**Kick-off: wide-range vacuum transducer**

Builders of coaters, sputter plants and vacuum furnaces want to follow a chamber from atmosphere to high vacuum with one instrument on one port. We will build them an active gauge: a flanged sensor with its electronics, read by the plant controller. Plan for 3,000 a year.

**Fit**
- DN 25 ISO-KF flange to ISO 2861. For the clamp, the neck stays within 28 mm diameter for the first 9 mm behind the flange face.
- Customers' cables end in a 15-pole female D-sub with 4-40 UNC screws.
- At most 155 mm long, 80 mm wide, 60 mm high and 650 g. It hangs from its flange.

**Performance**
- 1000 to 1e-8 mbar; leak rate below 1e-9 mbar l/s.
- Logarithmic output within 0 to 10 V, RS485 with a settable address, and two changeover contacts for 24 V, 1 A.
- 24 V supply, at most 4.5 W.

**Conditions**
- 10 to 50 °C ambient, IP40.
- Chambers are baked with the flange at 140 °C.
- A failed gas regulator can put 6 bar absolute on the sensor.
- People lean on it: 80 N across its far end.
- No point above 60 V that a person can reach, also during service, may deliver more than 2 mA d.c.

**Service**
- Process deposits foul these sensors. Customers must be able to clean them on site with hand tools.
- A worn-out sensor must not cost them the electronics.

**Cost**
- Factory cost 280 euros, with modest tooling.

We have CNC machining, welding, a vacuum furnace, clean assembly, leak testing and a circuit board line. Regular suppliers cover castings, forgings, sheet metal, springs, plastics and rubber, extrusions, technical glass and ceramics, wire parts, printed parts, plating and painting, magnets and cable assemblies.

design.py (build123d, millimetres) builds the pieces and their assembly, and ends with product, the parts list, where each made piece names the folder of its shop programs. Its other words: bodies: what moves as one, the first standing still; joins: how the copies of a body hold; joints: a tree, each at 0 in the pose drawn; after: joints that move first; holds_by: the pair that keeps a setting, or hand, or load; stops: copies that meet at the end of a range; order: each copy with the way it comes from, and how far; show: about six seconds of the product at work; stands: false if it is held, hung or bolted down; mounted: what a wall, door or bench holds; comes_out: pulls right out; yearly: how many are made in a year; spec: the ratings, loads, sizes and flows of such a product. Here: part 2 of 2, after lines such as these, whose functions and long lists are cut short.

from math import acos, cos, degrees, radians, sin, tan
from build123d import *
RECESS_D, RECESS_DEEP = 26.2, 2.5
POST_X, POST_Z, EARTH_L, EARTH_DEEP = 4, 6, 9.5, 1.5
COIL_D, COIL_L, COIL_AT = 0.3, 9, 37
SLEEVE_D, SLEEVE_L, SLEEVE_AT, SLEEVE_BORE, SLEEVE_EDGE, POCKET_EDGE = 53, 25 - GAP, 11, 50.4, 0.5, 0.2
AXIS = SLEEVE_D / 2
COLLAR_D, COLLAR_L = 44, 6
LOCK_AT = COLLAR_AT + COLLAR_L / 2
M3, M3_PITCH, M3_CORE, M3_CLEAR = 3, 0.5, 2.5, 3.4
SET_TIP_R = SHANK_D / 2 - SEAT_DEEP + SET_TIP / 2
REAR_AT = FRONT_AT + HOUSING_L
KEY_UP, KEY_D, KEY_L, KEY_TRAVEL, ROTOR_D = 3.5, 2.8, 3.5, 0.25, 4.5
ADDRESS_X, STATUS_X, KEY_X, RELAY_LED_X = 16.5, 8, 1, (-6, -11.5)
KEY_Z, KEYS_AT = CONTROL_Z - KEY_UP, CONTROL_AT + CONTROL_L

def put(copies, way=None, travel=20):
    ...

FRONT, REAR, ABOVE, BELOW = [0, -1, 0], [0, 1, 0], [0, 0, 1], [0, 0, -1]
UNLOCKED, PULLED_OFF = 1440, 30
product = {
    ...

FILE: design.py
    "joins": [
        # One run of the vacuum furnace, silver-copper filler, air side up. Insulator, beads, posts and earth pins seat
        # by their weight; a graphite jig carries header, shield and anode at their heights.
        ["Insulator-1", "Header-1", "braze"], ["Sputter shield-1", "Insulator-1", "braze"], ["Anode-1", "Sputter shield-1", "braze"],
        *[[a, b, "braze"] for k in (1, 2)
          for a, b in ((f"Bead-{k}", "Header-1"), (f"Post-{k}", f"Bead-{k}"), (f"Earth pin-{k}", "Header-1"))],
        ["Filament-1", "Post-1", "weld"], ["Filament-1", "Post-2", "weld"],  # resistance welds
        # Laser, under argon, through rim and ledge; tacked while a mandrel on the four pins lies in the keyway.
        ["Header-1", "Body-1", "weld"],
        ["Circlip-1", "Body-1", "snap"],  # closed with pliers, it springs into its groove
        ["Guide pin-1", "Collar-1", "press"],  # 3.2 over its ridges; drawn as driven
        # 200 C silicone adhesive, which gives as the sleeve grows; cured face down on a plate, so that the front is flush
        *[[f"Magnet-{k}", b, "glue"] for k in (1, 2) for b in ("Sleeve-1", "Spacer-1")],
        ["Label-1", "Sleeve-1", "glue"], ["Overlay-1", "Case-1", "glue"],  # self-adhesive films
        *[[a, "Head board-1", "solder"] for a in ("Head plug-1", "Post-1", "Post-2", "Earth pin-1", "Earth pin-2")],
        *[[a, "Main board-1", "solder"] for a in ("D-sub plug-1", "Head socket-1", "Anode socket-1", "Link plug-1", "HV module-1")],
        *[[a, "Control board-1", "solder"]
          for a in ("Link socket-1", "Push switch-1", "Address switch-1", "Status LED-1", "Relay LED-1", "Relay LED-2")],
    ],
    "joints": [
        {"name": "unplug", "type": "slide", "on": "head", "moves": "electronics", "at": [0, LOCK_AT, AXIS], "axis": REAR,
         "range": [0, PULLED_OFF], "comes_out": True, "after": {"lock": UNLOCKED}, "holds_by": ["Set screw-2", "Body-1"]},
        {"name": "lock", "type": "screw", "on": "electronics", "moves": "lock screw", "at": [0, LOCK_AT, AXIS - COLLAR_D / 2],
         "axis": BELOW, "pitch": M3_PITCH, "range": [0, 360 * round((COLLAR_D / 2 - SET_TIP_R) / M3_PITCH)], "comes_out": True},
        {"name": "adjust", "type": "slide", "on": "electronics", "moves": "button", "at": [-KEY_X, REAR_AT, AXIS + KEY_Z],
         "axis": FRONT, "range": [0, KEY_TRAVEL]},  # returned by the switch's own dome
        {"name": "address", "type": "hinge", "on": "electronics", "moves": "rotor", "at": [-ADDRESS_X, KEYS_AT, AXIS + KEY_Z],
         "axis": FRONT, "holds_by": ["Address rotor-1", "Address switch-1"]},  # by the switch's own 16 detents
    ],
    "stops": [{"joint": "unplug", "at": 0, "between": ["Collar-1", "Body-1"]},
              {"joint": "lock", "at": 0, "between": ["Set screw-2", "Body-1"]},
              {"joint": "adjust", "at": KEY_TRAVEL, "between": ["Button-1", "Push switch-1"]}],
    "order": [
        {"group": "feedthrough", "steps": [
            put("Header-1"), put("Insulator-1, Bead-1, Bead-2, Earth pin-1, Earth pin-2", REAR),
            put("Sputter shield-1", FRONT), put("Anode-1, Post-1, Post-2", REAR, 45)]},
        put("@feedthrough"), put("Filament-1", ABOVE), put("Body-1", FRONT, 55),
        put("Cathode disc-1", FRONT, 40), put("Ignition aid-1", FRONT, 40), put("Wave washer-1", FRONT, 40),
        put("Cathode cup-1", FRONT, 40), put("Circlip-1", FRONT),
        {"group": "memory", "steps": [put("Head board-1"), put("Head plug-1", REAR)]},
        put("@memory", REAR),
        {"group": "magnet unit", "steps": [
            put("Sleeve-1"), put("Magnet-2", FRONT), put("Spacer-1", FRONT), put("Magnet-1", FRONT)]},
        put("@magnet unit", REAR, 55), put("Set screw-1", BELOW), put("Label-1", ABOVE),
        {"group": "controls", "steps": [
            put("Control board-1"), put("Link socket-1, Status LED-1, Relay LED-1, Relay LED-2", BELOW),
            put("Push switch-1, Button-1", BELOW), put("Address switch-1, Address rotor-1", BELOW)]},
        {"group": "front end", "steps": [
            put("Front cap-1"), put("Collar-1", FRONT, 25), put("Guide pin-1", BELOW),
            put("Collar screw-1, Collar screw-2, Collar screw-3, Collar screw-4", REAR), put("Seal-1", REAR)]},
        {"group": "rear end", "steps": [put("Rear cap-1"), put("Seal-2", FRONT)]},
        {"group": "electronics unit", "steps": [
            put("Main board-1"), put("D-sub plug-1, Head socket-1, Anode socket-1, HV module-1", BELOW),
            put("Link plug-1", ABOVE), put("@controls", ABOVE), put("@rear end", REAR),
            put("Hex post-1, Hex post-2", REAR), put("Case-1", FRONT, 90), put("Cap screw-3, Cap screw-4", REAR),
            put("@front end", FRONT, 25), put("Cap screw-1, Cap screw-2", FRONT), put("Overlay-1", ABOVE)]},
        put("@electronics unit", REAR, PULLED_OFF), put("Set screw-2", BELOW),
    ],
    "show": [
        {"move": {"lock": UNLOCKED}, "seconds": 0.7}, {"move": {"unplug": PULLED_OFF}, "seconds": 1.2},
        {"move": {"unplug": 0}, "seconds": 1.2}, {"move": {"lock": 0}, "seconds": 0.7},
        {"move": {"address": 180}, "seconds": 0.7}, {"light": True, "seconds": 1},
        {"move": {"adjust": KEY_TRAVEL}, "seconds": 0.3}, {"move": {"adjust": 0}, "seconds": 0.3},
    ],
    "stands": False,
    "mounted": ["Body-1"],
    "spec": {
        "size": [69, 139, SLEEVE_D], "grams": 555, "volts": 24, "watts": 3.8, "ip": 40,
        "mates": [["Body-1", "KF25 flange", [0, 0, AXIS], FRONT], ["D-sub plug-1", "D-sub 15 male"]],
        "vacuum": ["Body-1", "Circlip-1", "Cathode cup-1", "Ignition aid-1", "Cathode disc-1", "Header-1", "Insulator-1",
                   "Sputter shield-1", "Anode-1", "Bead-1", "Bead-2", "Post-1", "Post-2", "Filament-1", "Wave washer-1"],
        "mbar": 5e-9, "bar": 10, "range_c": [5, 60], "hot": {"Filament-1": 130},
        "bake_c": 160,  # at the flange only, with the electronics pulled off
        # A dead end from the flange to the filament, with no through flow
        "flows": [{"of": "air", "bar": 1, "in": [0, RECESS_DEEP + 1, AXIS], "out": [0, COIL_AT + 2, AXIS + POST_Z], "bore": 1.5}],
        "loads": [{"in": "Body-1", "bar": 10}, {"on": "Rear cap-1", "newtons": 100, "way": BELOW}],  # overload; a hand
    },
}
